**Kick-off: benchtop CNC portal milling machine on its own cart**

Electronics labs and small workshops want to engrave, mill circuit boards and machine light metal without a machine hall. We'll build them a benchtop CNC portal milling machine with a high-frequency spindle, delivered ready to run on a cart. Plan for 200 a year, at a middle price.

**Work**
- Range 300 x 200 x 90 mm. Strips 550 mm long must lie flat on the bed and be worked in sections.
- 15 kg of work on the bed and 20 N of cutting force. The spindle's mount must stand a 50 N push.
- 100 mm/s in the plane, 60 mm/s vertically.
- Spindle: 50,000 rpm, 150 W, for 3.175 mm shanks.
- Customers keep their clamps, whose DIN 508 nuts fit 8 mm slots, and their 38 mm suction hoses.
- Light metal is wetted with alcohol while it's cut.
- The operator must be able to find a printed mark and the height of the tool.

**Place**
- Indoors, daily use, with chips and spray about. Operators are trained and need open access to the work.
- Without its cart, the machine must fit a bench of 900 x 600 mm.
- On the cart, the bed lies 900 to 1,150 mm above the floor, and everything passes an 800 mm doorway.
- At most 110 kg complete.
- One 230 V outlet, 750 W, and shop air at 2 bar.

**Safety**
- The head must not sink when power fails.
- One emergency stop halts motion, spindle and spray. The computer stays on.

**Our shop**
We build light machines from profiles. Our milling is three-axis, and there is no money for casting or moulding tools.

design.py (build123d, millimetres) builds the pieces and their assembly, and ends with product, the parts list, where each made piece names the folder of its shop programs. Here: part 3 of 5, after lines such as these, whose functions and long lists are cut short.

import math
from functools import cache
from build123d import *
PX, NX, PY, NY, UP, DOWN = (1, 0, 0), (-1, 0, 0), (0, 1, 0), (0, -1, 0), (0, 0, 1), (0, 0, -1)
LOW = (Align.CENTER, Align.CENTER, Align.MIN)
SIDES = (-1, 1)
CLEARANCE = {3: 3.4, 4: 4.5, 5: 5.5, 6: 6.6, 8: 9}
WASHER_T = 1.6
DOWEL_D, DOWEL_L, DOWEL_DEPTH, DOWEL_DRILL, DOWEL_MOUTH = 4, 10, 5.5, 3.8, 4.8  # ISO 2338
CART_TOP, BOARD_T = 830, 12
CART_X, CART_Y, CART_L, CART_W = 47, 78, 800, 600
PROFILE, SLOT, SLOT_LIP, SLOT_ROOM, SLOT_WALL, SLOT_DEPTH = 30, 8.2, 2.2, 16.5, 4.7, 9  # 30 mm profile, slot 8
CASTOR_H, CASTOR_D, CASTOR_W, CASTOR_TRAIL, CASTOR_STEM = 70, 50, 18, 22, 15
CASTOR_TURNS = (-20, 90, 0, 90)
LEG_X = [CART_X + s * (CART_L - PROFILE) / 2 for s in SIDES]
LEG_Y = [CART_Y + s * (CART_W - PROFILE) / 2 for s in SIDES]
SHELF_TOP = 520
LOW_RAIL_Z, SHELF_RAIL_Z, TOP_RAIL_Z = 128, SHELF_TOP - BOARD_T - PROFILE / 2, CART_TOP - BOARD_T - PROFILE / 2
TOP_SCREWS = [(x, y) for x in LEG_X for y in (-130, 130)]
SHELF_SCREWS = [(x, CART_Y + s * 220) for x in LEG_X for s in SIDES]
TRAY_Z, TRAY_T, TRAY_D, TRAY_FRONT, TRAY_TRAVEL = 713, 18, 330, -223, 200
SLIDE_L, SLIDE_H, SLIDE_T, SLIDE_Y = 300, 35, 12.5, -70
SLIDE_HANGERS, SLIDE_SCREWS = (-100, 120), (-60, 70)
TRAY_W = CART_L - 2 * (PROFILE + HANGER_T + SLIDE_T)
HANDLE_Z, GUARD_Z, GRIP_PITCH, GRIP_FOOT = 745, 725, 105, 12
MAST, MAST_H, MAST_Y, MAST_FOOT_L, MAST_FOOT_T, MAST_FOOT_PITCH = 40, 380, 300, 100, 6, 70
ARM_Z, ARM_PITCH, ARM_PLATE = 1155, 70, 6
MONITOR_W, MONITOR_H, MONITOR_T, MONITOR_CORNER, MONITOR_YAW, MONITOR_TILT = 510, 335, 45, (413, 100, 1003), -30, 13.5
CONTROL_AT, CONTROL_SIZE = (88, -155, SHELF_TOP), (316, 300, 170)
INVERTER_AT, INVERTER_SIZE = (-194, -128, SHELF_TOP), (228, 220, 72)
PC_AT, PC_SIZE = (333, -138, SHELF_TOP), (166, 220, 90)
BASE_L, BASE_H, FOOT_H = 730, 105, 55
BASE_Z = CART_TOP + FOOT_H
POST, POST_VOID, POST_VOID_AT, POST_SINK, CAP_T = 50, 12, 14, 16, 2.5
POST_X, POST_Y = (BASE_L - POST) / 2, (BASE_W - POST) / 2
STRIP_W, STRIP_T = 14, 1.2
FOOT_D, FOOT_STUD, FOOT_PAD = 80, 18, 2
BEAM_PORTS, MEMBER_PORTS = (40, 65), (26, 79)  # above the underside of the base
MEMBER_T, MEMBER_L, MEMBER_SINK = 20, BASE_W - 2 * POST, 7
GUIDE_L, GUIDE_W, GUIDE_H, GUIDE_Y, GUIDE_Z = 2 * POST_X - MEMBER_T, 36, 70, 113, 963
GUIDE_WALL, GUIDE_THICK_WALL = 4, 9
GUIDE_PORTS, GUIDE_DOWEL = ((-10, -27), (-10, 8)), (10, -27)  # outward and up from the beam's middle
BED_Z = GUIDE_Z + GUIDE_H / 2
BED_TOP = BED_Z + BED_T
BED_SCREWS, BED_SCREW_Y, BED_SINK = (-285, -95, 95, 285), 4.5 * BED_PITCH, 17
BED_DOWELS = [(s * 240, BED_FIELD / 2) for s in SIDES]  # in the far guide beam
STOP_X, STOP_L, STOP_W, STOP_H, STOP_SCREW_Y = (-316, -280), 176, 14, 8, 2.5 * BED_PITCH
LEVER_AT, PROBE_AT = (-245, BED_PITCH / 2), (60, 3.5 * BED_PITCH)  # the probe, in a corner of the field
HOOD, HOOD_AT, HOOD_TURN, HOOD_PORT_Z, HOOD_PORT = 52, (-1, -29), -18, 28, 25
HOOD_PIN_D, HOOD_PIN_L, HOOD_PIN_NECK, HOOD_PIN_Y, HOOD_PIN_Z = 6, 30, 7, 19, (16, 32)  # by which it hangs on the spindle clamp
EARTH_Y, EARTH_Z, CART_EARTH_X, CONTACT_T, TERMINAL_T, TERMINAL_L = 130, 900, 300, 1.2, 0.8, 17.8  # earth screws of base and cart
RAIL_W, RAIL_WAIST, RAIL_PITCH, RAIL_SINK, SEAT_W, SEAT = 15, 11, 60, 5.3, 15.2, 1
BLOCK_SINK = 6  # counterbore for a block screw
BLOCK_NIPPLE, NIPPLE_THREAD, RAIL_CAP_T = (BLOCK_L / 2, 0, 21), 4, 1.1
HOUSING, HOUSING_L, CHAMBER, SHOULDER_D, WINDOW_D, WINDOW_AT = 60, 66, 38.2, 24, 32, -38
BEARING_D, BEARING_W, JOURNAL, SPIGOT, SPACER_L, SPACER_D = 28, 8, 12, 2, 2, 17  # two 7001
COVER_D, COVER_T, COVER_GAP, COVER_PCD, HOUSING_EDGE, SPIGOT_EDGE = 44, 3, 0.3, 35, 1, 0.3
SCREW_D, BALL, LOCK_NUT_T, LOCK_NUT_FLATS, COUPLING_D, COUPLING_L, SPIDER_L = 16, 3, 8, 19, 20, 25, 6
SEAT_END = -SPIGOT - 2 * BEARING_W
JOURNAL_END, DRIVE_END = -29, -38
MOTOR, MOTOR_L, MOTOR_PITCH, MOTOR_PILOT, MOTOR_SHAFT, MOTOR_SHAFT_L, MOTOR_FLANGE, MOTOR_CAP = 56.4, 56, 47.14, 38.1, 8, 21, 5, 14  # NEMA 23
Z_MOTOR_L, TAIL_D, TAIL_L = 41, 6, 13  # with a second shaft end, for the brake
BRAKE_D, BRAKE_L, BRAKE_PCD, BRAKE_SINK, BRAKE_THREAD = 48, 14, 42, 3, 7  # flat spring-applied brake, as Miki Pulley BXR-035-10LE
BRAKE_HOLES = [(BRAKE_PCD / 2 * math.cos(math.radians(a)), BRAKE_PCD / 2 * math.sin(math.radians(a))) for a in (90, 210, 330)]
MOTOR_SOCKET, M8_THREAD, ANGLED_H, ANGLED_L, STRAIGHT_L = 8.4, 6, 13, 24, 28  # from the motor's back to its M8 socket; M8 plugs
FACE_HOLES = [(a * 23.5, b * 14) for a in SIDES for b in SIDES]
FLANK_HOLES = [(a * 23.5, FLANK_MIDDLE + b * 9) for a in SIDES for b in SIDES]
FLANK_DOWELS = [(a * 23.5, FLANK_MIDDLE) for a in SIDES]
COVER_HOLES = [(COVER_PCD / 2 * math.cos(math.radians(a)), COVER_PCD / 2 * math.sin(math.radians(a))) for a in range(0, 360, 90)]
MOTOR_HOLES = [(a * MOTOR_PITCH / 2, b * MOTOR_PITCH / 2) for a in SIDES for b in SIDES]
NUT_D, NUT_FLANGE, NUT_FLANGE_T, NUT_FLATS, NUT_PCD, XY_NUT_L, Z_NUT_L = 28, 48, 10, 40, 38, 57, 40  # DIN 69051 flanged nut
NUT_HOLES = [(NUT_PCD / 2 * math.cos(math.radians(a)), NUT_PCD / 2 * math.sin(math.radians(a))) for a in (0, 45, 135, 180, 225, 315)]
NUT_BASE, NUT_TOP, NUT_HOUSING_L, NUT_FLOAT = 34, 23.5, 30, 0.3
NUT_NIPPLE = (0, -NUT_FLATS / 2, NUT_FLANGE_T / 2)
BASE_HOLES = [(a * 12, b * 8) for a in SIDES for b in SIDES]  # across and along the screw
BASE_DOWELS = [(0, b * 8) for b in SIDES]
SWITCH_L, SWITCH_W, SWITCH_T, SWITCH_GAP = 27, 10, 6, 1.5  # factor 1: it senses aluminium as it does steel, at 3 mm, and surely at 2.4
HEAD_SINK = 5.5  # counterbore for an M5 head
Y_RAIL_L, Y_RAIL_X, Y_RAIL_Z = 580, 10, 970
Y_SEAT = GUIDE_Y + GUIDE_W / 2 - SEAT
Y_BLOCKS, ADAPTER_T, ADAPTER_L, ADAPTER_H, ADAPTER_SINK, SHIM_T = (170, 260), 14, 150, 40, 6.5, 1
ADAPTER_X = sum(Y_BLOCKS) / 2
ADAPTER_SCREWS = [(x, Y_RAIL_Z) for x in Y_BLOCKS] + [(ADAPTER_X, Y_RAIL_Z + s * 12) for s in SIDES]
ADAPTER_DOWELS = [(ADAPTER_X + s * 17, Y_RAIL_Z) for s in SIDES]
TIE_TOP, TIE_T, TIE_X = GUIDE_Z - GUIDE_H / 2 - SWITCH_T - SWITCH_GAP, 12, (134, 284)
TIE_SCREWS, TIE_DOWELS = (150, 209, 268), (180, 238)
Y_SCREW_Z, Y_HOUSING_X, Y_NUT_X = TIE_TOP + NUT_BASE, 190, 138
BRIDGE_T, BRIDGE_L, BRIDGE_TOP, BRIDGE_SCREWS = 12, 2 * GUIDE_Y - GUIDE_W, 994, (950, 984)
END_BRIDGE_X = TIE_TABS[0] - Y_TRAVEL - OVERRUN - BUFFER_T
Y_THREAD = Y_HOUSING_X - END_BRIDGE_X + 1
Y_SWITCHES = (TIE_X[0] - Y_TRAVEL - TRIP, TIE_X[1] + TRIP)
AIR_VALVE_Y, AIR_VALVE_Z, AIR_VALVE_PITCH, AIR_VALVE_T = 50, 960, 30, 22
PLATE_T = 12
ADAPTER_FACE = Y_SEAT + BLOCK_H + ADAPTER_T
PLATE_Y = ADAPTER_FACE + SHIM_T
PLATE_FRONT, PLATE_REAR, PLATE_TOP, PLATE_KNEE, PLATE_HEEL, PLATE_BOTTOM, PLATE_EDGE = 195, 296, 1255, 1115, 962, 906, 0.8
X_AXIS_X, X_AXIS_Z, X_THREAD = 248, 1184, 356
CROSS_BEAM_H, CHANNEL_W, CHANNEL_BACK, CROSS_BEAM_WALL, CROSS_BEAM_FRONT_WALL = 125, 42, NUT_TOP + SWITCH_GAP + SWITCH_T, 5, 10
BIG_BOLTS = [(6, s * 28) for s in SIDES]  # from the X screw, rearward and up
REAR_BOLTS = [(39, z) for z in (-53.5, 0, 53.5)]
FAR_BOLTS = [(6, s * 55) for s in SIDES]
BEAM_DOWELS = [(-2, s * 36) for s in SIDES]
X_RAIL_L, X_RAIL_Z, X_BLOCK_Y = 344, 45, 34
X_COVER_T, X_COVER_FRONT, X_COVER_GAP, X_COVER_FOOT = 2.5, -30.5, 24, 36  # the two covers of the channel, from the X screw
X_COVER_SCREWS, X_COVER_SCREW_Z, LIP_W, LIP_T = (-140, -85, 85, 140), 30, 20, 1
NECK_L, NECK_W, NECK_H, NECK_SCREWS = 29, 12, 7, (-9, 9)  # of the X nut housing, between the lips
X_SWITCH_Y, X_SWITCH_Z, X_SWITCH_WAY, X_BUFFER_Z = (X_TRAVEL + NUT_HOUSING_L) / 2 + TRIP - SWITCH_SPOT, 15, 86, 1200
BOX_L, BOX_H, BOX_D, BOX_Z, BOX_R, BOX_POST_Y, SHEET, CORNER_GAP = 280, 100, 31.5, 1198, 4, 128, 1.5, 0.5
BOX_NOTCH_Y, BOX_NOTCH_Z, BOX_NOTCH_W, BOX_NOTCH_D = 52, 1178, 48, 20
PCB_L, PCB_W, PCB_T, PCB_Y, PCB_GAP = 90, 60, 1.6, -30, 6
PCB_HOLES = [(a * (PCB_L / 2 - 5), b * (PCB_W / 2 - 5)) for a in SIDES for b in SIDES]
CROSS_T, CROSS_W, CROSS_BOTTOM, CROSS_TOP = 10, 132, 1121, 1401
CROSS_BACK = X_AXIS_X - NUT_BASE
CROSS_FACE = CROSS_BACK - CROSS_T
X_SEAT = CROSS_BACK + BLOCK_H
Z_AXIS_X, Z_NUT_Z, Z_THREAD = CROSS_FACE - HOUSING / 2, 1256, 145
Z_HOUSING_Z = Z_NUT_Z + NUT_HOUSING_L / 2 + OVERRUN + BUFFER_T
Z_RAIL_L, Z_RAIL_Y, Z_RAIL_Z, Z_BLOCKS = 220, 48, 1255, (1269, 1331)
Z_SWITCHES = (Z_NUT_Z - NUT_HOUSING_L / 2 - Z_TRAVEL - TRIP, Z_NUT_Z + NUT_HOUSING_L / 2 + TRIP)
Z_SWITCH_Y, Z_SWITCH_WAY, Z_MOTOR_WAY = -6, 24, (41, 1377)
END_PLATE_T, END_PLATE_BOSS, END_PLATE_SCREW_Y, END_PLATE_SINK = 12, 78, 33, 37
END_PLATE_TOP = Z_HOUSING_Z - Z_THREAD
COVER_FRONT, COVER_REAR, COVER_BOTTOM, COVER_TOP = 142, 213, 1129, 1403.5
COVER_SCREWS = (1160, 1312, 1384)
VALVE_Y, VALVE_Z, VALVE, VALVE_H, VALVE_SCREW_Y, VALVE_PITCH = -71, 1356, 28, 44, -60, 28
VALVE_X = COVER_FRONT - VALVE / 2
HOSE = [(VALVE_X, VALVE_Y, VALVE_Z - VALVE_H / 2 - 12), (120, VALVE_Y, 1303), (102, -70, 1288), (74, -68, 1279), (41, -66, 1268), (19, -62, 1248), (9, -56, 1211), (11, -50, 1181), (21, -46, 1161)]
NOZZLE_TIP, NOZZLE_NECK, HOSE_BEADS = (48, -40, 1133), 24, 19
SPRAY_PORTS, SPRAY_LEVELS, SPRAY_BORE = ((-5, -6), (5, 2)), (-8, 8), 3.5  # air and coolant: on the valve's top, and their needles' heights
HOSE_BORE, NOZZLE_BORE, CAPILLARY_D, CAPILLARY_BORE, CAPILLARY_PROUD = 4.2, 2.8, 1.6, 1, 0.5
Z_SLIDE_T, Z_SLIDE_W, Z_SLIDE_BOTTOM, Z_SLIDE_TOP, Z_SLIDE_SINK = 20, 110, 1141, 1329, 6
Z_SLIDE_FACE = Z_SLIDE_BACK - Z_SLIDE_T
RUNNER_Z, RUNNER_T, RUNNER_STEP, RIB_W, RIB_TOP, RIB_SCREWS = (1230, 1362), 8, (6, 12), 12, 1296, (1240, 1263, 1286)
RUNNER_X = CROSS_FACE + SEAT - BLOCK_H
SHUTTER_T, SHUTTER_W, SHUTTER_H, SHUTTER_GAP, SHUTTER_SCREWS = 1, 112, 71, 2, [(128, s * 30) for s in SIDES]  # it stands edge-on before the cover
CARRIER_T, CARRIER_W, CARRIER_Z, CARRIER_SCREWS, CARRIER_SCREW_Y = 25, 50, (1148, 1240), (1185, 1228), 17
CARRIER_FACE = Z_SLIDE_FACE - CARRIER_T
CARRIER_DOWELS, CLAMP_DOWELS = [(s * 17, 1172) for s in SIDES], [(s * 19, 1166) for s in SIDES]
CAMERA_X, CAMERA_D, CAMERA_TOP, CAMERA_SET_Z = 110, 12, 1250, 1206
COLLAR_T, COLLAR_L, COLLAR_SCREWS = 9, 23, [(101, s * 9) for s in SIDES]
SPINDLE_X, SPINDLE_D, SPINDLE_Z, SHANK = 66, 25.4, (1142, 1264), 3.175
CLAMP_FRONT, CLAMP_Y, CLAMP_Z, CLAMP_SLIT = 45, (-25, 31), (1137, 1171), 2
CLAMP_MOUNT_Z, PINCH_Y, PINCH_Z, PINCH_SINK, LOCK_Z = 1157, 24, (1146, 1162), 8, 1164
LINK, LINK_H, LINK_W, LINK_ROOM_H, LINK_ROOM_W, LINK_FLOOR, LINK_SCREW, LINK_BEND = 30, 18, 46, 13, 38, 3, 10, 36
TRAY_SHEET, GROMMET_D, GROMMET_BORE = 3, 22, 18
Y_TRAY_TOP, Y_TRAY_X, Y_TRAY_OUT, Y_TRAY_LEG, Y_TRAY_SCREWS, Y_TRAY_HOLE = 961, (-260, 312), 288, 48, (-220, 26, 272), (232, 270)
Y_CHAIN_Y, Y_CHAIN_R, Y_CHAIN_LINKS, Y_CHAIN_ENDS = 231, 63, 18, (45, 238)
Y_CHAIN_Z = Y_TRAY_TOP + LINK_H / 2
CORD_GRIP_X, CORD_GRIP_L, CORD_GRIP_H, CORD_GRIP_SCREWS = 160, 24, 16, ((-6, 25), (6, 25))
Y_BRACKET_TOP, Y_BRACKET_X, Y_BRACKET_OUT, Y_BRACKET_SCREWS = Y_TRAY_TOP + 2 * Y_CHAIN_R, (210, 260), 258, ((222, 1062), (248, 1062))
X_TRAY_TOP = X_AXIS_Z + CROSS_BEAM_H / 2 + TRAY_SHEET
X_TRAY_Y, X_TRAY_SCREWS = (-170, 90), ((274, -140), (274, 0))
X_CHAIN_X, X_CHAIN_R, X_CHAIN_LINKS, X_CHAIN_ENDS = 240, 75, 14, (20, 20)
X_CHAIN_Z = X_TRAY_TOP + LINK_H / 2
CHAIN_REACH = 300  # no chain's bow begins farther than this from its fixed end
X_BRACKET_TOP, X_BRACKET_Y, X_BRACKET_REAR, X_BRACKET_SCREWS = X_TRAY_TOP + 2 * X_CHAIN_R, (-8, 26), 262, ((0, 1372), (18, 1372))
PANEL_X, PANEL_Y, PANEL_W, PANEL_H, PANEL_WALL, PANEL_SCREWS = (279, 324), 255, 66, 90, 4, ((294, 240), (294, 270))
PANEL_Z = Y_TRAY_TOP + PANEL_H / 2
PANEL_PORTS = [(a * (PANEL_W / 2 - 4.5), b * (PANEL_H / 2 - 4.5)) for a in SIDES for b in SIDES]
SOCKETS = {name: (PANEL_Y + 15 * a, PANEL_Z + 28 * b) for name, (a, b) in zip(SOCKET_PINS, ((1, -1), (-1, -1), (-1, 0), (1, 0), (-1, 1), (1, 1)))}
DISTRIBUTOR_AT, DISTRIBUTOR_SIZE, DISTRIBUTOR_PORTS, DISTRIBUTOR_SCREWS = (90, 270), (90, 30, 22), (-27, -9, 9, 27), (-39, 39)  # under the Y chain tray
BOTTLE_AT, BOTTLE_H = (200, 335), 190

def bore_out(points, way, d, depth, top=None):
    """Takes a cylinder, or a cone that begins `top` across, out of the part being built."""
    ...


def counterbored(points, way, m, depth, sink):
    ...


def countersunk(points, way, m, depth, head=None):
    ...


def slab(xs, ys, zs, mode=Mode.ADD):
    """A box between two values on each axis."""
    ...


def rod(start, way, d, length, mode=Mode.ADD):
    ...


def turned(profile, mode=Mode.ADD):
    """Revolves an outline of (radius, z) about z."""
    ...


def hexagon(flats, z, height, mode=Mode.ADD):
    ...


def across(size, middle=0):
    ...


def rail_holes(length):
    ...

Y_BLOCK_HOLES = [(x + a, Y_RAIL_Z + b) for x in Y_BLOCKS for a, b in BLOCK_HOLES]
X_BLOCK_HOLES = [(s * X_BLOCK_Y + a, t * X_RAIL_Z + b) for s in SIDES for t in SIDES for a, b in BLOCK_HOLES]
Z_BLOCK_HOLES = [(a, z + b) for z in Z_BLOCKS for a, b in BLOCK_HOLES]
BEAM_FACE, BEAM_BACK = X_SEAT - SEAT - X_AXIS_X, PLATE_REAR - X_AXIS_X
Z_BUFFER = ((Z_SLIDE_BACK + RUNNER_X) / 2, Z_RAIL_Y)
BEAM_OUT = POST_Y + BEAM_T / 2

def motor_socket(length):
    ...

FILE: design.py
def make_spray_valve():
    """Air and coolant pass a needle each and don't meet here: the air goes on through the hose, the coolant through the capillary inside it."""
    with BuildPart() as valve:
        Box(VALVE, VALVE, VALVE_H)
        chamfer(valve.edges().filter_by(Axis.Z), 1)
        bore_out([(-VALVE / 2, VALVE_SCREW_Y - VALVE_Y, s * VALVE_PITCH / 2) for s in SIDES], PX, CLEARANCE[3], VALVE)
        for (x, y), z, cross, way_out in zip(SPRAY_PORTS, SPRAY_LEVELS, (3, 1.2), (HOSE_BORE, CAPILLARY_D)):
            rod((x, y, z - 2), UP, SPRAY_BORE, VALVE_H, Mode.SUBTRACT)
            rod((0, 0, z), (x, y, 0), cross, math.hypot(x, y), Mode.SUBTRACT)
            rod((0, 0, z + 2), DOWN, way_out, VALVE_H, Mode.SUBTRACT)
    return valve.part


@cache
def make_spray_needle():
    with BuildPart() as needle:
        turned([(0, 0), (3, 0), (3, 3), (5, 3), (5, 9), (4, 10), (0, 10)])
    return needle.part


@cache
def make_spray_fitting():
    with BuildPart() as fitting:
        hexagon(10, 0, 9)
        rod((0, 0, 9), UP, 9, 5)
        Hole(SPRAY_BORE / 2)
    return fitting.part


def make_hose_base():
    with BuildPart() as base:
        hexagon(14, 0, -6)
        turned([(0, -6), (6.5, -6), (5, -12), (0, -12)])
        Hole(HOSE_BORE / 2)
    return base.part


NOZZLE_WAY, NOZZLE_L = (Vector(NOZZLE_TIP) - Vector(HOSE[-1])).normalized(), math.dist(NOZZLE_TIP, HOSE[-1])


def hose_path():
    return Spline(*[Vector(p) - Vector(HOSE[0]) for p in HOSE], tangents=(DOWN, NOZZLE_WAY), tangent_scalars=(1, 1))


def make_jointed_hose():
    """Ball-and-socket beads, from the valve to the nozzle."""
    path = hose_path()
    joints = [path @ (k / HOSE_BEADS) for k in range(HOSE_BEADS + 1)]
    with BuildPart() as hose:
        rod(joints[0], DOWN, 7, 4)
        rod(joints[-1], -NOZZLE_WAY, 6, 3)
        for k, (a, b) in enumerate(zip(joints, joints[1:])):
            start = a + (b - a).normalized() * (-2.5 if k else 2)
            with Locations(Plane(start, z_dir=b - a).location):
                Cone(6, 3.5, (b - start).length - 1, align=LOW)
        with BuildLine():
            Line(UP, joints[0])
            add(path)
            Line(joints[-1], joints[-1] + NOZZLE_WAY * 2)
        with BuildSketch(Plane(UP)):
            Circle(HOSE_BORE / 2)
        sweep(mode=Mode.SUBTRACT)
    return hose.part


def make_nozzle():
    with BuildPart() as nozzle:
        turned([(HOSE_BORE / 2, 0), (6, 0), (4.5, 12), (3.5, NOZZLE_NECK), (HOSE_BORE / 2, NOZZLE_NECK)])
    return nozzle.part


def make_nozzle_tip():
    """The air is fastest in the ring round the capillary's mouth, and draws the coolant up from the bottle."""
    cone, r = NOZZLE_L - 7, NOZZLE_BORE / 2
    with BuildPart() as tip:
        turned([(HOSE_BORE / 2, NOZZLE_NECK), (4.5, NOZZLE_NECK), (4.5, cone), (r + 0.6, NOZZLE_L), (r, NOZZLE_L), (r, NOZZLE_L - 2), (HOSE_BORE / 2, cone)])
    return tip.part


def make_capillary():
    """From its seat in the valve, through the hose, to just beyond the nozzle's tip."""
    seat = Vector(0, 0, VALVE_Z + SPRAY_LEVELS[1] - 3 - HOSE[0][2])
    with BuildPart() as capillary:
        with BuildLine():
            Line(seat, (0, 0, 0))
            end = hose_path() @ 1
            Line(end, end + NOZZLE_WAY * (NOZZLE_L + CAPILLARY_PROUD))
        with BuildSketch(Plane(seat)):
            Circle(CAPILLARY_D / 2)
            Circle(CAPILLARY_BORE / 2, mode=Mode.SUBTRACT)
        sweep()
    return capillary.part


# ---------------------------------------------------------------- Bought: chains, sockets, and what stands on the base


def link_cheeks():
    """Outer cheeks with eyes on the origin, inner cheeks with pins one pitch along x."""
    wall = (LINK_W - LINK_ROOM_W) / 4
    for s in SIDES:
        outer, inner = s * LINK_W / 2, s * LINK_ROOM_W / 2
        slab((0, LINK / 2), (outer, outer - s * (wall - 0.1)), across(LINK_H))
        rod((0, outer, 0), (0, -s, 0), LINK_H, wall - 0.1)
        rod((0, outer, 0), (0, -s, 0), 5.4, wall, Mode.SUBTRACT)
        slab((LINK / 2, LINK), (inner, inner + s * (wall - 0.1)), across(LINK_H))
        rod((LINK, inner, 0), (0, s, 0), LINK_H, wall - 0.1)
        rod((LINK, inner, 0), (0, s, 0), 5, 2 * wall)
        slab((LINK / 2 - 5, LINK / 2 + 5), (inner, outer), across(LINK_H))


@cache
def make_chain_link():
    """Its inner bar stops the bend; its outer lid closes the chain and keeps it from bending back."""
    with BuildPart() as link:
        link_cheeks()
        for s, gap in zip(SIDES, (3, 0.15)):
            slab((gap, LINK - gap), across(LINK_ROOM_W - 0.6), (s * LINK_ROOM_H / 2, s * LINK_H / 2))
            slab((LINK / 2 - 5, LINK / 2 + 5), across(LINK_W), (s * LINK_ROOM_H / 2, s * LINK_H / 2))
    return link.part


@cache
def make_chain_end():
    with BuildPart() as end:
        link_cheeks()
        slab((LINK / 2 - 5, LINK / 2 + 5), across(LINK_W), (-LINK_H / 2, LINK_FLOOR - LINK_H / 2))
        countersunk([(LINK / 2, s * LINK_SCREW, LINK_FLOOR - LINK_H / 2) for s in SIDES], DOWN, 3, LINK_FLOOR)
    return end.part


def make_cord_grip():
    """Holds the lines side by side, in the lanes that they keep through the chain."""
    with BuildPart() as grip:
        slab(across(CORD_GRIP_L), (-LINK_W / 2, LINK_W / 2 + 7), (0, CORD_GRIP_H))
        chamfer(grip.edges().group_by(Axis.Z)[-1], 1)
        with BuildSketch(Plane.YZ), Locations((0, LINK_H / 2)):
            SlotOverall(LINK_ROOM_W, 6.2)
        extrude(amount=CORD_GRIP_L, both=True, mode=Mode.SUBTRACT)
        bore_out([(x, y, 0) for x, y in CORD_GRIP_SCREWS], UP, CLEARANCE[3], CORD_GRIP_H)
    return grip.part


@cache
def make_grommet(hole, sheet, bore, ways=(0,)):
    groove, rim = hole / 2, hole / 2 + 2
    with BuildPart() as grommet:
        turned([(0, 2), (rim - 1, 2), (rim, 0), (groove, 0), (groove, -sheet), (rim, -sheet), (rim - 1, -sheet - 2), (0, -sheet - 2)])
        bore_out([(x, 0, 2) for x in ways], DOWN, bore, sheet + 4)
    return grommet.part


@cache
def make_edge_trim():
    """Lines a notch of the rear box; the notch's mouth lies on x = 0, the sheet's outer face on z = 0."""
    wall, lip = 1, 3
    with BuildPart() as trim:
        for zs in ((0, wall), (-SHEET - wall, -SHEET)):
            slab((0, BOX_NOTCH_D + lip), across(BOX_NOTCH_W + 2 * lip), zs)
        slab((0, BOX_NOTCH_D), across(BOX_NOTCH_W), (-SHEET, 0))
        slab((0, BOX_NOTCH_D - wall), across(BOX_NOTCH_W - 2 * wall), (-SHEET - wall, wall), Mode.SUBTRACT)
    return trim.part


SOCKET_FRONT, SOCKET_BACK, SOCKET_NUT, PLUG_L = 11.5, 12, 2, 30


@cache
def make_socket():
    with BuildPart() as socket:
        turned([(0, -SOCKET_BACK), (4.5, -SOCKET_BACK), (4.5, -7.5), (8, -7.5), (8, -2.5), (9.5, -2.5), (9.5, 0), (8, 0), (8, SOCKET_FRONT), (6.3, SOCKET_FRONT), (6.3, 2), (0, 2)])
        slab(across(1.6), (5.3, 7), (2, SOCKET_FRONT))  # key
    return socket.part


@cache
def make_plug():
    """Its ring screws onto the socket, whose front lies on z = 0."""
    with BuildPart() as plug:
        turned([(0, 0), (8, 0), (8, -5), (9.5, -5), (9.5, 4), (7.5, 5), (7.5, 18), (5, 21), (5, PLUG_L - 5), (0, PLUG_L - 5)])
    return plug.part


@cache
def make_angled_plug():
    """Its ring screws onto an M8 socket that stands on z = 0, and its lead leaves along +x."""
    with BuildPart() as plug:
        turned([(4, 0.5), (5, 0.5), (5, ANGLED_H + 4), (4, ANGLED_H + 5), (0, ANGLED_H + 5), (0, M8_THREAD), (4, M8_THREAD)])
        rod((0, 0, ANGLED_H), PX, 7.5, ANGLED_L)
    return plug.part


@cache
def make_straight_plug():
    """Its M8 thread goes into a port below z = 0."""
    with BuildPart() as plug:
        turned([(0, 1 - M8_THREAD), (4, 1 - M8_THREAD), (4, 0), (5, 0), (5, 8), (4.5, 8), (4.5, 20), (3, STRAIGHT_L), (0, STRAIGHT_L)])
    return plug.part


def make_distributor():
    """Its back lies on z = 0, and its cable leaves at +x."""
    height = DISTRIBUTOR_SIZE[2]
    with BuildPart() as distributor:
        Box(*DISTRIBUTOR_SIZE, align=LOW)
        fillet(distributor.edges().filter_by(Axis.Z), 3)
        bore_out([(x, 0, height) for x in DISTRIBUTOR_PORTS], DOWN, 8, M8_THREAD)
        bore_out([(x, 0, 0) for x in DISTRIBUTOR_SCREWS], UP, CLEARANCE[3], height)
    return distributor.part


@cache
def make_post_cap(size, void, void_at):
    with BuildPart() as cap:
        with BuildSketch():
            RectangleRounded(size, size, 3)
        extrude(amount=CAP_T)
        with BuildSketch():
            with GridLocations(2 * void_at, 2 * void_at, 2, 2):
                RectangleRounded(void + 0.08, void + 0.08, 2)
                RectangleRounded(void - 3, void - 3, 1, mode=Mode.SUBTRACT)
        extrude(amount=-8)
    return cap.part


@cache
def make_foot_disc():
    with BuildPart() as disc:
        turned([(0, FOOT_PAD), (FOOT_D / 2, FOOT_PAD), (FOOT_D / 2, 9), (FOOT_D / 2 - 3, 12), (14, 18), (12, 20), (0, 20)])
        with Locations((0, 0, 15)):
            Sphere(8.05, mode=Mode.SUBTRACT)
    return disc.part


@cache
def make_foot_pad():
    with BuildPart() as pad:
        Cylinder(FOOT_D / 2 - 1, FOOT_PAD, align=LOW)
    return pad.part


@cache
def make_foot_stud():
    with BuildPart() as stud:
        with Locations((0, 0, 15)):
            Sphere(8)
        rod((0, 0, 20), UP, 9, 5)
        hexagon(14, 24, 7)
        turned([(0, 31), (6, 31), (6, FOOT_H + FOOT_STUD - 1), (5, FOOT_H + FOOT_STUD), (0, FOOT_H + FOOT_STUD)])
    return stud.part


def make_air_valve():
    """Regulator and solenoid valve; its back lies on x = 0. Shop air comes in from -y and leaves at +y."""
    with BuildPart() as valve:
        slab((0, AIR_VALVE_T), across(44), across(30))
        chamfer(valve.edges().filter_by(Axis.X), 2)
        rod((AIR_VALVE_T / 2, 0, 15), UP, 18, 16)
        slab((1, AIR_VALVE_T - 1), across(22), (-45, -15))
        for s in SIDES:
            rod((AIR_VALVE_T / 2, s * 22, 8), (0, s, 0), 11, 12)
        bore_out([(0, s * AIR_VALVE_PITCH / 2, 0) for s in SIDES], PX, CLEARANCE[4], AIR_VALVE_T)
    return valve.part


def make_bottle():
    with BuildPart() as bottle:
        turned([(0, 0), (32, 0), (35, 3), (35, 140), (15, 168), (15, 172), (17, 172), (17, BOTTLE_H), (0, BOTTLE_H)])
    return bottle.part


def make_lever_clamp():
    with BuildPart() as clamp:
        slab((-22, 22), across(40), (0, STOP_H))
        chamfer(clamp.edges().filter_by(Axis.Z), 3)
        rod((13, -8, STOP_H), UP, 16, 12)
        rod((13, -8, STOP_H + 6), (0.96, 0.27, 0.05), 6, 64)
        countersunk([(0, 0, STOP_H)], DOWN, 5, STOP_H)
    return clamp.part


def make_probe():
    with BuildPart() as probe:
        turned([(0, -8), (2.5, -8), (2.5, 0), (15, 0), (15, 14), (13, 16), (6, 16), (6, 20), (0, 20)])
    return probe.part


# ---------------------------------------------------------------- Bought: on the cart

AXLE = (CASTOR_TRAIL, 0, CASTOR_D / 2 - CASTOR_H)

@cache
def make_castor_fork():
    with BuildPart() as fork:
        turned([(0, -6), (18, -6), (18, -2), (16, 0), (4, 0), (4, CASTOR_STEM - 1), (3, CASTOR_STEM), (0, CASTOR_STEM)])
        for s in SIDES:
            with BuildSketch(Plane.XZ.offset(s * 12)):
                with Locations((0, -6)):
                    Rectangle(24, 2)
                with Locations((AXLE[0], AXLE[2])):
                    Circle(8)
                make_hull()
            extrude(amount=1, both=True)
        rod((AXLE[0], -15, AXLE[2]), PY, 6, 30)
        with BuildSketch(Plane.XZ):  # brake pedal
            Polygon((8, -5), (8, -8), (30, -16), (50, -18), (60, -13), (59, -10), (50, -15), (30, -13), align=None)
        extrude(amount=10, both=True)
    return fork.part


@cache
def make_castor_wheel():
    with BuildPart() as wheel:
        rod((AXLE[0], -CASTOR_W / 2, AXLE[2]), PY, CASTOR_D, CASTOR_W)
        fillet(wheel.edges().filter_by(GeomType.CIRCLE), 4)
        rod((AXLE[0], -10.8, AXLE[2]), PY, 14, 21.6)
        rod((AXLE[0], -11, AXLE[2]), PY, 6.1, 22, Mode.SUBTRACT)
    return wheel.part


@cache
def make_slide_channel():
    """The fixed member of a drawer slide, its back on x = 0."""
    with BuildPart() as channel:
        slab((0, 10), across(SLIDE_L), across(SLIDE_H))
        slab((1.2, 8.8), across(SLIDE_L), across(SLIDE_H - 2.4), Mode.SUBTRACT)
        slab((1.2, 10), across(SLIDE_L), across(24), Mode.SUBTRACT)
        bore_out([(0, y, 0) for y in SLIDE_HANGERS], PX, CLEARANCE[4], 2)
        bore_out([(0, y, 0) for y in SLIDE_SCREWS], PX, 9, 2)
    return channel.part


@cache
def make_slide_runner():
    with BuildPart() as runner:
        slab((1.4, 8.6), across(SLIDE_L), across(SLIDE_H - 2.8))
        slab((8.6, SLIDE_T), across(SLIDE_L), across(23))
        slab((0, SLIDE_T - 2), across(SLIDE_L), across(20), Mode.SUBTRACT)
        bore_out([(0, y, 0) for y in SLIDE_HANGERS], PX, 9, SLIDE_T)
        countersunk([(SLIDE_T - 2, y, 0) for y in SLIDE_SCREWS], PX, 3, 2, head=6)
    return runner.part


def grip_holes():
    counterbored([(0, s * GRIP_PITCH / 2, 30) for s in SIDES], DOWN, 5, 30, 30 - GRIP_FOOT)


@cache
def make_handle():
    with BuildPart() as handle:
        with BuildSketch(Plane.YZ):
            RectangleRounded(GRIP_PITCH + 23, 60, 12)
            RectangleRounded(GRIP_PITCH - 17, 44, 8, mode=Mode.SUBTRACT)
            Rectangle(2 * GRIP_PITCH, 30, align=(Align.CENTER, Align.MIN), mode=Mode.INTERSECT)
        extrude(amount=10, both=True)
        grip_holes()
    return handle.part


@cache
def make_guard():
    with BuildPart() as guard:
        Box(PROFILE, GRIP_PITCH + 40, 28, align=LOW)
        fillet(guard.edges().group_by(Axis.Z)[-1], 6)
        grip_holes()
    return guard.part


def make_light_strip():
    with BuildPart() as strip:
        slab(across(CART_L - 2 * PROFILE), across(12), (-4, 0))
    return strip.part


def make_monitor_case():
    """Its lower left front corner is the origin, and it looks along -y."""
    with BuildPart() as case:
        slab((0, MONITOR_W), (0, 22), (0, MONITOR_H))
        fillet(case.edges().filter_by(Axis.Y), 6)
        with BuildSketch(Plane.XZ.offset(-22)):
            with Locations((MONITOR_W / 2, MONITOR_H / 2)):
                RectangleRounded(MONITOR_W - 60, MONITOR_H - 50, 20)
        extrude(amount=22 - MONITOR_T, taper=35)
        slab((18, MONITOR_W - 18), (0, 5), (22, MONITOR_H - 17), Mode.SUBTRACT)
        for k in range(5):
            slab((MONITOR_W / 2 - 44 + 18 * k, MONITOR_W / 2 - 30 + 18 * k), (-1, 0), (6, 12))
    return case.part


def make_monitor_screen():
    with BuildPart() as screen:
        slab((19.5, MONITOR_W - 19.5), (3, 5), (23.5, MONITOR_H - 18.5))
    return screen.part


MONITOR_PLACE = Pos(MONITOR_CORNER) * Rot(0, 0, MONITOR_YAW) * Rot(-MONITOR_TILT, 0, 0)
ARM_ROOT = Vector(LEG_X[1] + MAST / 2, MAST_Y, ARM_Z)


def make_monitor_arm():
    """From the post's face, by three swivels, to a VESA 100 plate."""
    vesa = Pos(-ARM_ROOT) * MONITOR_PLACE * Pos(MONITOR_W / 2, MONITOR_T, MONITOR_H / 2)
    wrist = (vesa * Pos(0, 35, 0)).position
    swivels = [Vector(30, 0, 0), Vector(230, -50, 0), Vector(wrist.X, wrist.Y, 0)]
    with BuildPart() as arm:
        slab((0, ARM_PLATE), across(MAST), across(ARM_PITCH + 24))
        slab((0, 30), across(20), across(36))
        for p in swivels:
            rod(p - (0, 0, 24), UP, 30, 48)
        for a, b in zip(swivels, swivels[1:]):
            with Locations(Plane((a + b) / 2, x_dir=b - a, z_dir=UP).location):
                Box((b - a).length, 20, 36)
        with Locations(vesa * Pos(0, 2, 0)):
            Box(120, 4, 120)
        with Locations(vesa * Pos(0, 18, 0)):
            Box(18, 32, 24)
        bore_out([(0, 0, s * ARM_PITCH / 2) for s in SIDES], PX, CLEARANCE[6], ARM_PLATE)
    return arm.part


def cabinet(size, radius, rim):
    """A case on four feet, with a sunk front; the origin is the middle of its lower front edge."""
    w, d, h = size
    with BuildSketch(Plane.XZ) as front:
        with Locations((0, 4)):
            RectangleRounded(w, h - 4, radius, align=(Align.CENTER, Align.MIN))
    extrude(front.sketch, amount=-d)
    extrude(cabinet_front(size, radius, rim), amount=-3, mode=Mode.SUBTRACT)
    with Locations((0, d / 2, 0)), GridLocations(w - 50, d - 50, 2, 2):
        Cylinder(9, 4, align=LOW)


def cabinet_front(size, radius, rim):
    with BuildSketch(Plane.XZ) as front:
        with Locations((0, 4 + rim)):
            RectangleRounded(size[0] - 2 * rim, size[2] - 4 - 2 * rim, max(radius - rim, 1), align=(Align.CENTER, Align.MIN))
    return front.sketch


def make_control_case():
    with BuildPart() as case:
        cabinet(CONTROL_SIZE, 16, 8)
    return case.part


def make_control_front():
    with BuildPart() as front:
        extrude(cabinet_front(CONTROL_SIZE, 16, 8), amount=-3)
    return front.part


@cache
def make_knob(collar, d, length, bar=0):
    """The head of a panel switch, standing on z = 0."""
    with BuildPart() as knob:
        turned([(0, 0), (collar / 2, 0), (collar / 2, 3), (d / 2, 3), (d / 2, length - 2), (d / 2 - 2, length), (0, length)] if collar > d else [(0, 0), (d / 2, 0), (d / 2, length - 1), (d / 2 - 1, length), (0, length)])
        if bar:
            slab(across(4), across(d), (length, length + bar))
    return knob.part


def make_stop_button():
    with BuildPart() as button:
        turned([(0, 0), (11, 0), (11, 14), (17, 16), (17, 23), (12, 27), (0, 28)])
    return button.part


def make_inverter_case():
    with BuildPart() as case:
        cabinet(INVERTER_SIZE, 3, 1.5)
    return case.part


def make_inverter_front():
    with BuildPart() as front:
        extrude(cabinet_front(INVERTER_SIZE, 3, 1.5), amount=-3)
        slab((-20, 20), (0, 1), (46, 64), Mode.SUBTRACT)  # speed display
        for x in (-80, -55, 50, 75):
            slab((x - 8, x + 8), (-1, 0), (22, 36))
    return front.part


def make_pc_case():
    with BuildPart() as case:
        cabinet(PC_SIZE, 3, 1.5)
        with Locations((0, PC_SIZE[1] / 2 + 6, PC_SIZE[2])), GridLocations(12, 0, 12, 1):  # cooling fins
            Box(6, PC_SIZE[1], 8, mode=Mode.SUBTRACT, align=(Align.CENTER, Align.CENTER, Align.CENTER))
    return case.part


def make_pc_front():
    with BuildPart() as front:
        extrude(cabinet_front(PC_SIZE, 3, 1.5), amount=-3)
        with Locations((-6, 0, 56)), GridLocations(20, 0, 2, 1), Locations((0, 0, -5), (0, 0, 5)):  # USB ports
            Box(14, 6, 6, mode=Mode.SUBTRACT)
        bore_out([(24, 0, 56), (-70, 0, 56)], PY, 7, 3)
        rod((64, 0, 56), NY, 14, 2)
    return front.part


KEY_FIELDS = ((-70, 76, 14, 5), (100, 105, 3, 2), (100, 19, 3, 1), (172, 66, 4, 6), (-174, 19, 3, 1), (25, 19, 4, 1), (-40, 133, 17, 1))  # middle, columns, rows


def make_keyboard():
    """The origin is the middle of its lower front edge."""
    with BuildPart() as keyboard:
        slab(across(430), (0, 150), (0, 14))
        fillet(keyboard.edges().filter_by(Axis.Z), 6)
        slab((-143, -15), (11.5, 26.5), (14, 21))
        with Locations(*[Pos(x, y, 14) * at for x, y, columns, rows in KEY_FIELDS for at in GridLocations(19, 19, columns, rows)]):
            Box(15, 15, 7, align=LOW)
    return keyboard.part


def make_mouse():
    with BuildPart() as mouse:
        with BuildSketch():
            SlotOverall(105, 60, rotation=90)
        extrude(amount=30)
        fillet(mouse.edges().group_by(Axis.Z)[-1], 22)
    return mouse.part


def make_mains_plug():
    with BuildPart() as plug:
        rod((0, 0, 18), PY, 36, 30)
        rod((0, 0, 18), NY, 14, 25)
        for s in SIDES:
            rod((s * 9.5, 30, 18), PY, 4.8, 19)
    return plug.part


# ---------------------------------------------------------------- Where the copies stand


def frame(origin, x, z):
    return Plane(Vector(origin), x_dir=x, z_dir=z).location


def entering(points, way, sink=0):
    """Places for screws whose shanks point along `way`, with their heads `sink` past the points."""
    return [Plane(Vector(p) + Vector(way) * sink, z_dir=-Vector(way)).location for p in points]


def standing(points, way):
    return [Plane(Vector(p), z_dir=way).location for p in points]


def dowels(points, way):
    return entering(points, way, DOWEL_L / 2)


def each(frames, places):
    return [f * p for f in frames for p in places]


# The drives in the order Y, X, Z. The screw runs along +z of each frame, and the nut housing's base faces -x.
AXES = ("Y", "X", "Z")
FAR_FACE = PLATE_Y + PLATE_T
DRIVES = [frame((Y_HOUSING_X, 0, Y_SCREW_Z), UP, NX), frame((X_AXIS_X, FAR_FACE, X_AXIS_Z), PX, NY), frame((Z_AXIS_X, 0, Z_HOUSING_Z), PX, DOWN)]
NUTS = [d * Pos(0, 0, z) for d, z in zip(DRIVES, (Y_HOUSING_X - Y_NUT_X, FAR_FACE, Z_HOUSING_Z - Z_NUT_Z))]
ENDS = [d * Pos(0, 0, z) for d, z in zip(DRIVES, (Y_THREAD, X_THREAD, Z_THREAD))]
MOTORS = [d * Pos(0, 0, -HOUSING_L) * Rot(0, 0, turn) for d, turn in zip(DRIVES, (180, 0, 0))]  # the sockets of Y and Z face the far side
BRAKE = MOTORS[2] * Pos(0, 0, -Z_MOTOR_L)
M8_SOCKETS = [m * frame(motor_socket(length), PX, NY) for m, length in zip(MOTORS, (MOTOR_L, MOTOR_L, Z_MOTOR_L))] + [frame((CAMERA_X, 0, CAMERA_TOP), PY, UP)]
FLANGE_SEAT = Pos(0, 0, NUT_HOUSING_L / 2)

CHAINS = {
    "Y": dict(origin=Vector(0, Y_CHAIN_Y, Y_CHAIN_Z), along=Vector(PX), r=Y_CHAIN_R, links=Y_CHAIN_LINKS, ends=Y_CHAIN_ENDS, on="frame", to="gantry", sense=-1),
    "X": dict(origin=Vector(X_CHAIN_X, 0, X_CHAIN_Z), along=Vector(PY), r=X_CHAIN_R, links=X_CHAIN_LINKS, ends=X_CHAIN_ENDS, on="gantry", to="cross slide", sense=1),
}


def zero_of(rising, low, high):
    for _ in range(30):
        middle = (low + high) / 2
        low, high = (middle, high) if rising(middle) < 0 else (low, middle)
    return middle


@cache
def chain_pins(axis, travel=0):
    """A chain lies along its tray, turns over in a half circle, and runs back to its moving end."""
    chain = CHAINS[axis]
    r, (start, end) = chain["r"], chain["ends"]

    def laid(bow):
        def track(s):
            a = (s - start + bow) / r
            u, h = (start - s, 0) if a < 0 else (bow - r * math.sin(a), r - r * math.cos(a)) if a < math.pi else (bow + r * (a - math.pi), 2 * r)
            return u, h

        run = [0]
        for _ in range(chain["links"]):
            run.append(zero_of(lambda s: math.dist(track(s), track(run[-1])) - LINK, run[-1], run[-1] + 2 * LINK))
        return [track(s) for s in run]

    pins = laid(zero_of(lambda bow: laid(bow)[-1][0] - end - chain["sense"] * travel, start - CHAIN_REACH, start))
    return [chain["origin"] + chain["along"] * u + Vector(UP) * h for u, h in pins]


def chain_bends(axis, travel=0):
    pins = chain_pins(axis, travel)
    return [(b - a).get_angle(c - b) for a, b, c in zip(pins, pins[1:], pins[2:])]


def link_places(axis):
    pins, pin_axis = chain_pins(axis), Vector(UP).cross(CHAINS[axis]["along"])
    return [frame(a, b - a, (b - a).cross(pin_axis) if k else UP) for k, (a, b) in enumerate(zip(pins, pins[1:]))]


CORNERS = [(a, b) for a in SIDES for b in SIDES]
POSTS = [Pos(a * POST_X, b * POST_Y, BASE_Z) * Rot(0, 0, 180 * (a > 0)) if a == b else frame((a * POST_X, b * POST_Y, BASE_Z + BASE_H), (-a, 0, 0), DOWN) for a, b in CORNERS]
FEET = [Pos(a * POST_X, b * POST_Y, CART_TOP) for a, b in CORNERS]
Y_RAILS = [frame((0, s * Y_SEAT, Y_RAIL_Z), PX, (0, s, 0)) for s in SIDES]
X_RAILS = [frame((X_SEAT, 0, X_AXIS_Z + s * X_RAIL_Z), PY, NX) for s in SIDES]
Z_RAILS = [frame((CROSS_FACE + SEAT, s * Z_RAIL_Y, 0), UP, NX) for s in SIDES]
BLOCKS = [rail * Pos(at, 0, 0) * Rot(0, 0, turn) for rails, stations in ((Y_RAILS, Y_BLOCKS), (X_RAILS, across(2 * X_BLOCK_Y)), (Z_RAILS, Z_BLOCKS))
          for rail in rails for at, turn in zip(stations, (180, 0))]  # the nipples of a pair face apart
X_COVERS = [Pos(X_AXIS_X, 0, X_AXIS_Z) * Rot(turn, 0, 0) for turn in (0, 180)]
SWITCHES = ([frame((x, GUIDE_Y, GUIDE_Z - GUIDE_H / 2), NY, DOWN) for x in Y_SWITCHES]
            + [frame((X_AXIS_X + CHANNEL_BACK, s * X_SWITCH_Y, X_AXIS_Z + X_SWITCH_Z), (0, -s, 0), NX) for s in SIDES]
            + [frame((CROSS_FACE + SEAT, Z_SWITCH_Y, z), PY, NX) for z in Z_SWITCHES])
PCB = frame((PLATE_REAR + PCB_GAP, PCB_Y, BOX_Z), PY, PX)
COLLARS = [frame((CARRIER_FACE, 0, z), PX, way) for z, way in zip(CARRIER_Z, (DOWN, UP))]
CHAIN_ENDS = [link_places(axis)[k] for axis in CHAINS for k in (0, -1)]
LID, PANEL = (frame((x, PANEL_Y, PANEL_Z), PY, PX) for x in PANEL_X)
PANEL_SEATS = {name: frame((PANEL_X[1], y, z), PY, PX) for name, (y, z) in SOCKETS.items()}
LID_SEATS = [frame((PANEL_X[0] - SHEET, y, z), PY, NX) for y, z in SOCKETS.values()]
DISTRIBUTOR = frame((*DISTRIBUTOR_AT, Y_TRAY_TOP - TRAY_SHEET), PX, DOWN)
BED_FIXINGS = [(x, s * STOP_SCREW_Y) for x in STOP_X for s in SIDES] + [LEVER_AT]
HOOD_PLACE = Pos(*HOOD_AT, BED_TOP) * Rot(0, 0, HOOD_TURN)
NOZZLE = standing(HOSE[-1:], NOZZLE_WAY)[0]
SPINDLE_PLACE = Pos(SPINDLE_X, 0, SPINDLE_Z[0])
SPRAY_FITTINGS = [Vector(VALVE_X + x, VALVE_Y + y, VALVE_Z + VALVE_H / 2) for x, y in SPRAY_PORTS]
LEGS = [(x, y) for x in LEG_X for y in LEG_Y]
LONG_RAILS = [frame((CART_X, y, z), PY, PX) for z in (LOW_RAIL_Z, TOP_RAIL_Z) for y in LEG_Y]
CROSS_RAILS = [frame((x, CART_Y, z), PX, PY) for z in (LOW_RAIL_Z, SHELF_RAIL_Z, TOP_RAIL_Z) for x in LEG_X]
SLIDES = [frame((CART_X + s * (TRAY_W / 2 + SLIDE_T), SLIDE_Y, TRAY_Z), (-s, 0, 0), (0, 0, -s)) for s in SIDES]
HANGERS = [frame((CART_X + s * (CART_L / 2 - PROFILE), SLIDE_Y + y, TOP_RAIL_Z), (0, -s, 0), (-s, 0, 0)) for s in SIDES for y in SLIDE_HANGERS]
HANDLES = [frame((x, LEG_Y[0] - PROFILE / 2, HANDLE_Z), PX, NY) for x in LEG_X]
GUARDS = [frame((x + s * PROFILE / 2, LEG_Y[0], GUARD_Z), PY, (s, 0, 0)) for s, x in zip(SIDES, LEG_X)]
GRIP_SCREWS = [Pos(0, s * GRIP_PITCH / 2, 0) for s in SIDES]
UNDER_LIPS = Pos(0, 0, -SLOT_LIP) * Rot(0, 0, 90)
BOARD_SCREWS = [Pos(x, y, z) for z, holes in ((SHELF_TOP, SHELF_SCREWS), (CART_TOP, TOP_SCREWS)) for x, y in holes]
MAST_BASE = CART_TOP + MAST_FOOT_T
CASTORS = [Pos(x, y, CASTOR_H) * Rot(0, 0, turn) for (x, y), turn in zip(LEGS, CASTOR_TURNS)]
EARTHS = [frame((GUIDE_L / 2 + MEMBER_T, EARTH_Y, EARTH_Z), DOWN, PX), frame((CART_EARTH_X, LEG_Y[1] - PROFILE / 2, TOP_RAIL_Z), DOWN, NY)]
MAINS_PLUG = Vector(464, 430, 0)


def rail_screws(rails, length, middle):
    return each(rails, [Pos(middle + x, 0, RAIL_W - RAIL_SINK) for x in rail_holes(length)])


def rail_ends(rails, length):
    return each(rails, [at for s in SIDES for at in entering([(0, 0, s * (length / 2 - PROFILE + SLOT_LIP))], (0, 0, -s))])


def on_plate(side, holes, sink=0):
    """Screws that enter a gantry plate from outside."""
    return entering([(x, side * FAR_FACE, z) for x, z in holes], (0, -side, 0), sink)


def about_x_screw(holes):
    return [(X_AXIS_X + x, X_AXIS_Z + z) for x, z in holes]


def on_front(case, x, z):
    return frame((x, case[1], z), PX, NY)


BEAM_BOLTS = [(-1, about_x_screw(REAR_BOLTS)), (1, about_x_screw(REAR_BOLTS + FAR_BOLTS))]
TIE_LEVEL = TIE_TOP - TIE_T / 2

place = {
    # base
    "Post": POSTS,
    "Post strip": each(POSTS, [frame((STRIP_T - POST / 2, 0, BASE_H / 2), UP, NX), frame((0, STRIP_T - POST / 2, BASE_H / 2), UP, NY)]),
    "Post screw": each(POSTS, entering([(-POST / 2, 0, z) for z in BEAM_PORTS], PX, POST_SINK) + entering([(0, -POST / 2, z) for z in MEMBER_PORTS], PY, POST_SINK)),
    "Post cap": each(FEET, [Pos(0, 0, FOOT_H + BASE_H)]),
    "Foot disc": FEET,
    "Foot pad": FEET,
    "Foot stud": FEET,
    "Foot nut": each(FEET, [Pos(0, 0, FOOT_H - 6)]),
    "Cross member": [Rot(0, 0, turn) * Pos(GUIDE_L / 2, 0, BASE_Z) for turn in (180, 0)],
    "Guide beam screw": [at for a, b in CORNERS for at in entering([(a * (GUIDE_L / 2 + MEMBER_T), b * (GUIDE_Y + u), GUIDE_Z + w) for u, w in GUIDE_PORTS], (-a, 0, 0), MEMBER_SINK)],
    "Guide beam dowel": [at for a, b in CORNERS for at in dowels([(a * GUIDE_L / 2, b * (GUIDE_Y + GUIDE_DOWEL[0]), GUIDE_Z + GUIDE_DOWEL[1])], (-a, 0, 0))],
    "Bed dowel": dowels([(x, y, BED_Z) for x, y in BED_DOWELS], DOWN),
    "Bed screw": entering([(x, s * BED_SCREW_Y, BED_TOP) for x in BED_SCREWS for s in SIDES], DOWN, BED_SINK),
    "Bridge screw": [at for x in (Y_HOUSING_X, END_BRIDGE_X) for s in SIDES for at in entering([(x - BRIDGE_T / 2, s * (BRIDGE_L / 2 + GUIDE_WALL), z) for z in BRIDGE_SCREWS], (0, -s, 0))],
    # guides
    "Y rail": each(Y_RAILS, [Pos(Y_RAIL_X, 0, 0)]),
    "X rail": X_RAILS,
    "Z rail": each(Z_RAILS, [Pos(Z_RAIL_Z, 0, 0)]),
    "Y rail screw": rail_screws(Y_RAILS, Y_RAIL_L, Y_RAIL_X),
    "X rail screw": rail_screws(X_RAILS, X_RAIL_L, 0),
    "Z rail screw": rail_screws(Z_RAILS, Z_RAIL_L, Z_RAIL_Z),
    "Rail cap": each(X_RAILS, [Pos(x, 0, RAIL_W) for x in rail_holes(X_RAIL_L)]),
    "Guide block": BLOCKS,
    "Block nipple": each(BLOCKS, standing([BLOCK_NIPPLE], PX)),
    "Y block screw": [at for s in SIDES for at in entering([(x, s * ADAPTER_FACE, z) for x, z in Y_BLOCK_HOLES], (0, -s, 0), BLOCK_SINK)],
    "X block screw": entering([(CROSS_FACE, y, X_AXIS_Z + z) for y, z in X_BLOCK_HOLES], PX, BLOCK_SINK),
    "Z block screw": entering([(RUNNER_X - RUNNER_T, s * Z_RAIL_Y + y, z) for s in SIDES for y, z in Z_BLOCK_HOLES], PX),
    # drives
    "Drive housing": DRIVES,
    "Window plug": each(DRIVES[:2], standing([(-HOUSING / 2, 0, WINDOW_AT)], NX)),  # that of Y faces down; the Z cover shuts the third window
    "Fixed outer ring": each(DRIVES, [Pos(0, 0, SEAT_END + k * BEARING_W) for k in range(2)]),
    "Fixed inner ring": each(DRIVES, [Pos(0, 0, SEAT_END + k * BEARING_W) for k in range(2)]),
    "Bearing cover": DRIVES,
    "Bearing cover screw": each(DRIVES, [Pos(x, y, COVER_T) for x, y in COVER_HOLES]),
    "Bearing spacer": each(DRIVES, [Pos(0, 0, SEAT_END - SPACER_L)]),
    "Lock nut": each(DRIVES, [Pos(0, 0, SEAT_END - SPACER_L - LOCK_NUT_T)]),
    "Coupling": each(MOTORS, [Pos(0, 0, HOUSING_L + JOURNAL_END - COUPLING_L / 2)]),
    "Motor flange": MOTORS[:2],
    "Motor stator": MOTORS[:2],
    "Motor rotor": MOTORS[:2],
    "Motor screw": each(MOTORS, entering([(x, y, -MOTOR_FLANGE) for x, y in MOTOR_HOLES], UP)),
    "Brake screw": each([BRAKE], entering([(x, y, -BRAKE_L) for x, y in BRAKE_HOLES], UP, BRAKE_SINK)),
    "Angled plug": M8_SOCKETS,
    "Face screw": each(DRIVES[:2], [Pos(x, y, PLATE_T) for x, y in FACE_HOLES]),
    "Flank screw": each(DRIVES[2:], entering([(HOUSING / 2 + CROSS_T, y, z) for y, z in FLANK_HOLES], NX, HEAD_SINK)),
    "Flank dowel": each(DRIVES[2:], dowels([(HOUSING / 2, y, z) for y, z in FLANK_DOWELS], NX)),
    "Ball nut": each(NUTS[:2], [FLANGE_SEAT]),
    "Nut nipple": each(NUTS, [FLANGE_SEAT * standing([NUT_NIPPLE], NY)[0]]),
    "Nut housing": NUTS[::2],
    "Ball nut screw": each(NUTS, [FLANGE_SEAT * Pos(x, y, NUT_FLANGE_T) for x, y in NUT_HOLES]),
    "Nut housing dowel": each(NUTS[::2], dowels([(-NUT_BASE, y, z) for y, z in BASE_DOWELS], PX)),
    "Nut housing screw": each(NUTS[:1], entering([(-NUT_BASE - TIE_T, y, z) for y, z in BASE_HOLES], PX, HEAD_SINK)),
    "Neck dowel": each(NUTS[1:2], dowels([(-NUT_BASE, 0, 0)], PX)),
    "Neck screw": each(NUTS[1:2], entering([(-NUT_BASE - CROSS_T, 0, z) for z in NECK_SCREWS], PX, HEAD_SINK)),
    "Floating outer ring": ENDS,
    "Floating inner ring": ENDS,
    "Circlip": each(ENDS, [Pos(0, 0, BEARING_W)]),
    "Limit switch": SWITCHES,
    "Switch screw": each(SWITCHES, [Pos(0, 0, SWITCH_T)]),
    "Buffer": (standing([(END_BRIDGE_X, 0, TIE_LEVEL)], PX) + standing([(GUIDE_L / 2, 0, TIE_LEVEL)], NX)
               + [at for s in SIDES for at in standing([(CROSS_BACK - CROSS_T / 2, s * PLATE_Y, X_BUFFER_Z)], (0, -s, 0))]
               + [Pos(*Z_BUFFER, END_PLATE_TOP), DRIVES[2] * Pos(*FACE_HOLES[0], 0)]),
    # gantry
    "Block adapter": [Pos(ADAPTER_X, s * (ADAPTER_FACE - ADAPTER_T / 2), Y_RAIL_Z) * Rot(0, 0, 180 * (s > 0)) for s in SIDES],
    "Gantry shim": [frame((ADAPTER_X, s * ADAPTER_FACE, Y_RAIL_Z), PX, (0, s, 0)) for s in SIDES],
    "Adapter dowel": [at for s in SIDES for at in dowels([(x, s * (PLATE_Y - SHIM_T / 2), z) for x, z in ADAPTER_DOWELS], (0, -s, 0))],
    "Adapter screw": [at for s in SIDES for at in on_plate(s, ADAPTER_SCREWS, ADAPTER_SINK)],
    "Tie screw": [at for s in SIDES for at in on_plate(s, [(x, TIE_LEVEL) for x in TIE_SCREWS], HEAD_SINK)],
    "Tie dowel": [at for s in SIDES for at in dowels([(x, s * PLATE_Y, TIE_LEVEL) for x in TIE_DOWELS], (0, -s, 0))],
    "Beam dowel": [at for s in SIDES for at in dowels([(x, s * PLATE_Y, z) for x, z in about_x_screw(BEAM_DOWELS)], (0, -s, 0))],
    "Large beam bolt": on_plate(-1, about_x_screw(BIG_BOLTS), -WASHER_T),
    "Large washer": on_plate(-1, about_x_screw(BIG_BOLTS)),
    "Beam bolt": [at for s, holes in BEAM_BOLTS for at in on_plate(s, holes, -WASHER_T)],
    "Washer": [at for s, holes in BEAM_BOLTS for at in on_plate(s, holes)],
    "X cover": X_COVERS,
    "X lip": X_COVERS,
    "X cover screw": each(X_COVERS, entering([(BEAM_FACE - X_COVER_T, y, X_COVER_SCREW_Z) for y in X_COVER_SCREWS], PX)),
    "Board spacer": each([PCB], [Pos(x, y, -PCB_GAP) for x, y in PCB_HOLES]),
    "Board screw": each([PCB], [Pos(x, y, PCB_T) for x, y in PCB_HOLES]),
    "Standoff": standing([(PLATE_REAR, s * BOX_POST_Y, BOX_Z) for s in SIDES], PX),
    "Rear box screw": standing([(PLATE_REAR + BOX_D, s * BOX_POST_Y, BOX_Z) for s in SIDES], PX),
    "Edge trim": [frame((PLATE_REAR, BOX_NOTCH_Y, BOX_Z + BOX_H / 2), PX, UP), frame((PLATE_REAR, BOX_L / 2, BOX_NOTCH_Z), PX, PY)],
    # Z housing and head
    "End plate screw": entering([(CROSS_FACE - HOUSING, s * END_PLATE_SCREW_Y, END_PLATE_TOP - END_PLATE_T / 2) for s in SIDES], PX, END_PLATE_SINK),
    "Z cover screw": [at for s in SIDES for at in entering([(CROSS_BACK - CROSS_T / 2, s * (CROSS_W / 2 + SHEET), z) for z in COVER_SCREWS], (0, -s, 0))],
    "Z runner": [Pos(RUNNER_X, s * Z_RAIL_Y, RUNNER_Z[0]) for s in SIDES],
    "Z slide screw": entering([(Z_SLIDE_FACE, s * Z_RAIL_Y, z) for s in SIDES for z in RIB_SCREWS] + [(Z_SLIDE_FACE, a, Z_NUT_Z + b) for a, b in BASE_HOLES], PX, Z_SLIDE_SINK),
    "Shutter screw": [Pos(x, y, Z_SLIDE_TOP + SHUTTER_T) for x, y in SHUTTER_SCREWS],
    "Carrier dowel": dowels([(Z_SLIDE_FACE, y, z) for y, z in CARRIER_DOWELS], PX),
    "Clamp dowel": dowels([(CARRIER_FACE, y, z) for y, z in CLAMP_DOWELS], PX),
    "Carrier screw": entering([(CARRIER_FACE, s * CARRIER_SCREW_Y, z) for s in SIDES for z in CARRIER_SCREWS], PX, Z_SLIDE_SINK),
    "Clamp screw": entering([(Z_SLIDE_FACE, s * CARRIER_SCREW_Y, CLAMP_MOUNT_Z) for s in SIDES], NX, Z_SLIDE_SINK),
    "Pinch screw": entering([(CLAMP_FRONT, PINCH_Y, z) for z in PINCH_Z], PX, PINCH_SINK),

    "Set screw": entering([(SPINDLE_X, -SPINDLE_D / 2, LOCK_Z)], PY, -8) + entering([(CAMERA_X, CAMERA_D / 2, CAMERA_SET_Z)], NY, -8),
    "Pin lock screw": [Pos(CLAMP_FRONT + HOOD_PIN_NECK, -HOOD_PIN_Y, CLAMP_Z[1])],
    "Camera collar": COLLARS,
    "Collar screw": each(COLLARS, [Pos(x - CARRIER_FACE, y, COLLAR_T - 3.5) for x, y in COLLAR_SCREWS]),
    "Spray needle": standing([(VALVE_X - 4, VALVE_Y - VALVE / 2, VALVE_Z + z) for z in SPRAY_LEVELS], NY),
    "Spray fitting": [Pos(p) for p in SPRAY_FITTINGS],
    "Spray valve screw": entering([(COVER_FRONT - VALVE, VALVE_SCREW_Y, VALVE_Z + s * VALVE_PITCH / 2) for s in SIDES], PX),
    "Clinch nut": standing([(COVER_FRONT + SHEET, VALVE_SCREW_Y, VALVE_Z + s * VALVE_PITCH / 2) for s in SIDES], PX),
    # chains and connectors
    "Y chain link": link_places("Y")[1:-1],
    "X chain link": link_places("X")[1:-1],
    "Y chain end": CHAIN_ENDS[:2],
    "X chain end": CHAIN_ENDS[2:],
    "Chain screw": each(CHAIN_ENDS, [Pos(LINK / 2, s * LINK_SCREW, LINK_FLOOR - LINK_H / 2) for s in SIDES]),
    "Tray screw": entering([(x, BEAM_OUT + TRAY_SHEET, BASE_Z + BEAM_PORTS[0]) for x in Y_TRAY_SCREWS], NY) + [Pos(x, y, X_TRAY_TOP) for x, y in X_TRAY_SCREWS],
    "Cord grip screw": [Pos(CORD_GRIP_X + x, Y_CHAIN_Y + y, Y_TRAY_TOP + CORD_GRIP_H) for x, y in CORD_GRIP_SCREWS],
    "Y bracket screw": on_plate(1, Y_BRACKET_SCREWS, -TRAY_SHEET),
    "X bracket screw": entering([(CROSS_BACK + TRAY_SHEET, y, z) for y, z in X_BRACKET_SCREWS], NX),
    "Connector box screw": entering([(x, y, Y_TRAY_TOP - TRAY_SHEET) for x, y in PANEL_SCREWS], UP),
    "Panel screw": each([PANEL], [Pos(x, y, SHEET) for x, y in PANEL_PORTS]),
    "Lid screw": each([LID], entering([(x, y, -SHEET) for x, y in PANEL_PORTS], UP)),
    "Lid grommet": LID_SEATS[:-1],
    **{f"{name} socket": [seat] for name, seat in PANEL_SEATS.items()},
    **{f"{name} plug": [seat * Pos(0, 0, SOCKET_FRONT)] for name, seat in PANEL_SEATS.items()},
    "Socket nut": each(PANEL_SEATS.values(), [Pos(0, 0, SHEET)]),
    "Distributor screw": each([DISTRIBUTOR], [Pos(x, 0, DISTRIBUTOR_SIZE[2]) for x in DISTRIBUTOR_SCREWS]),
    "Straight plug": each([DISTRIBUTOR], [Pos(x, 0, DISTRIBUTOR_SIZE[2]) for x in DISTRIBUTOR_PORTS]),
    "Contact washer": EARTHS,
    "Earth terminal": each(EARTHS, [Pos(0, 0, CONTACT_T)]),
    "Earth screw": each(EARTHS, [Pos(0, 0, CONTACT_T + TERMINAL_T)]),
    "Earth nut": each(EARTHS[1:], [UNDER_LIPS]),
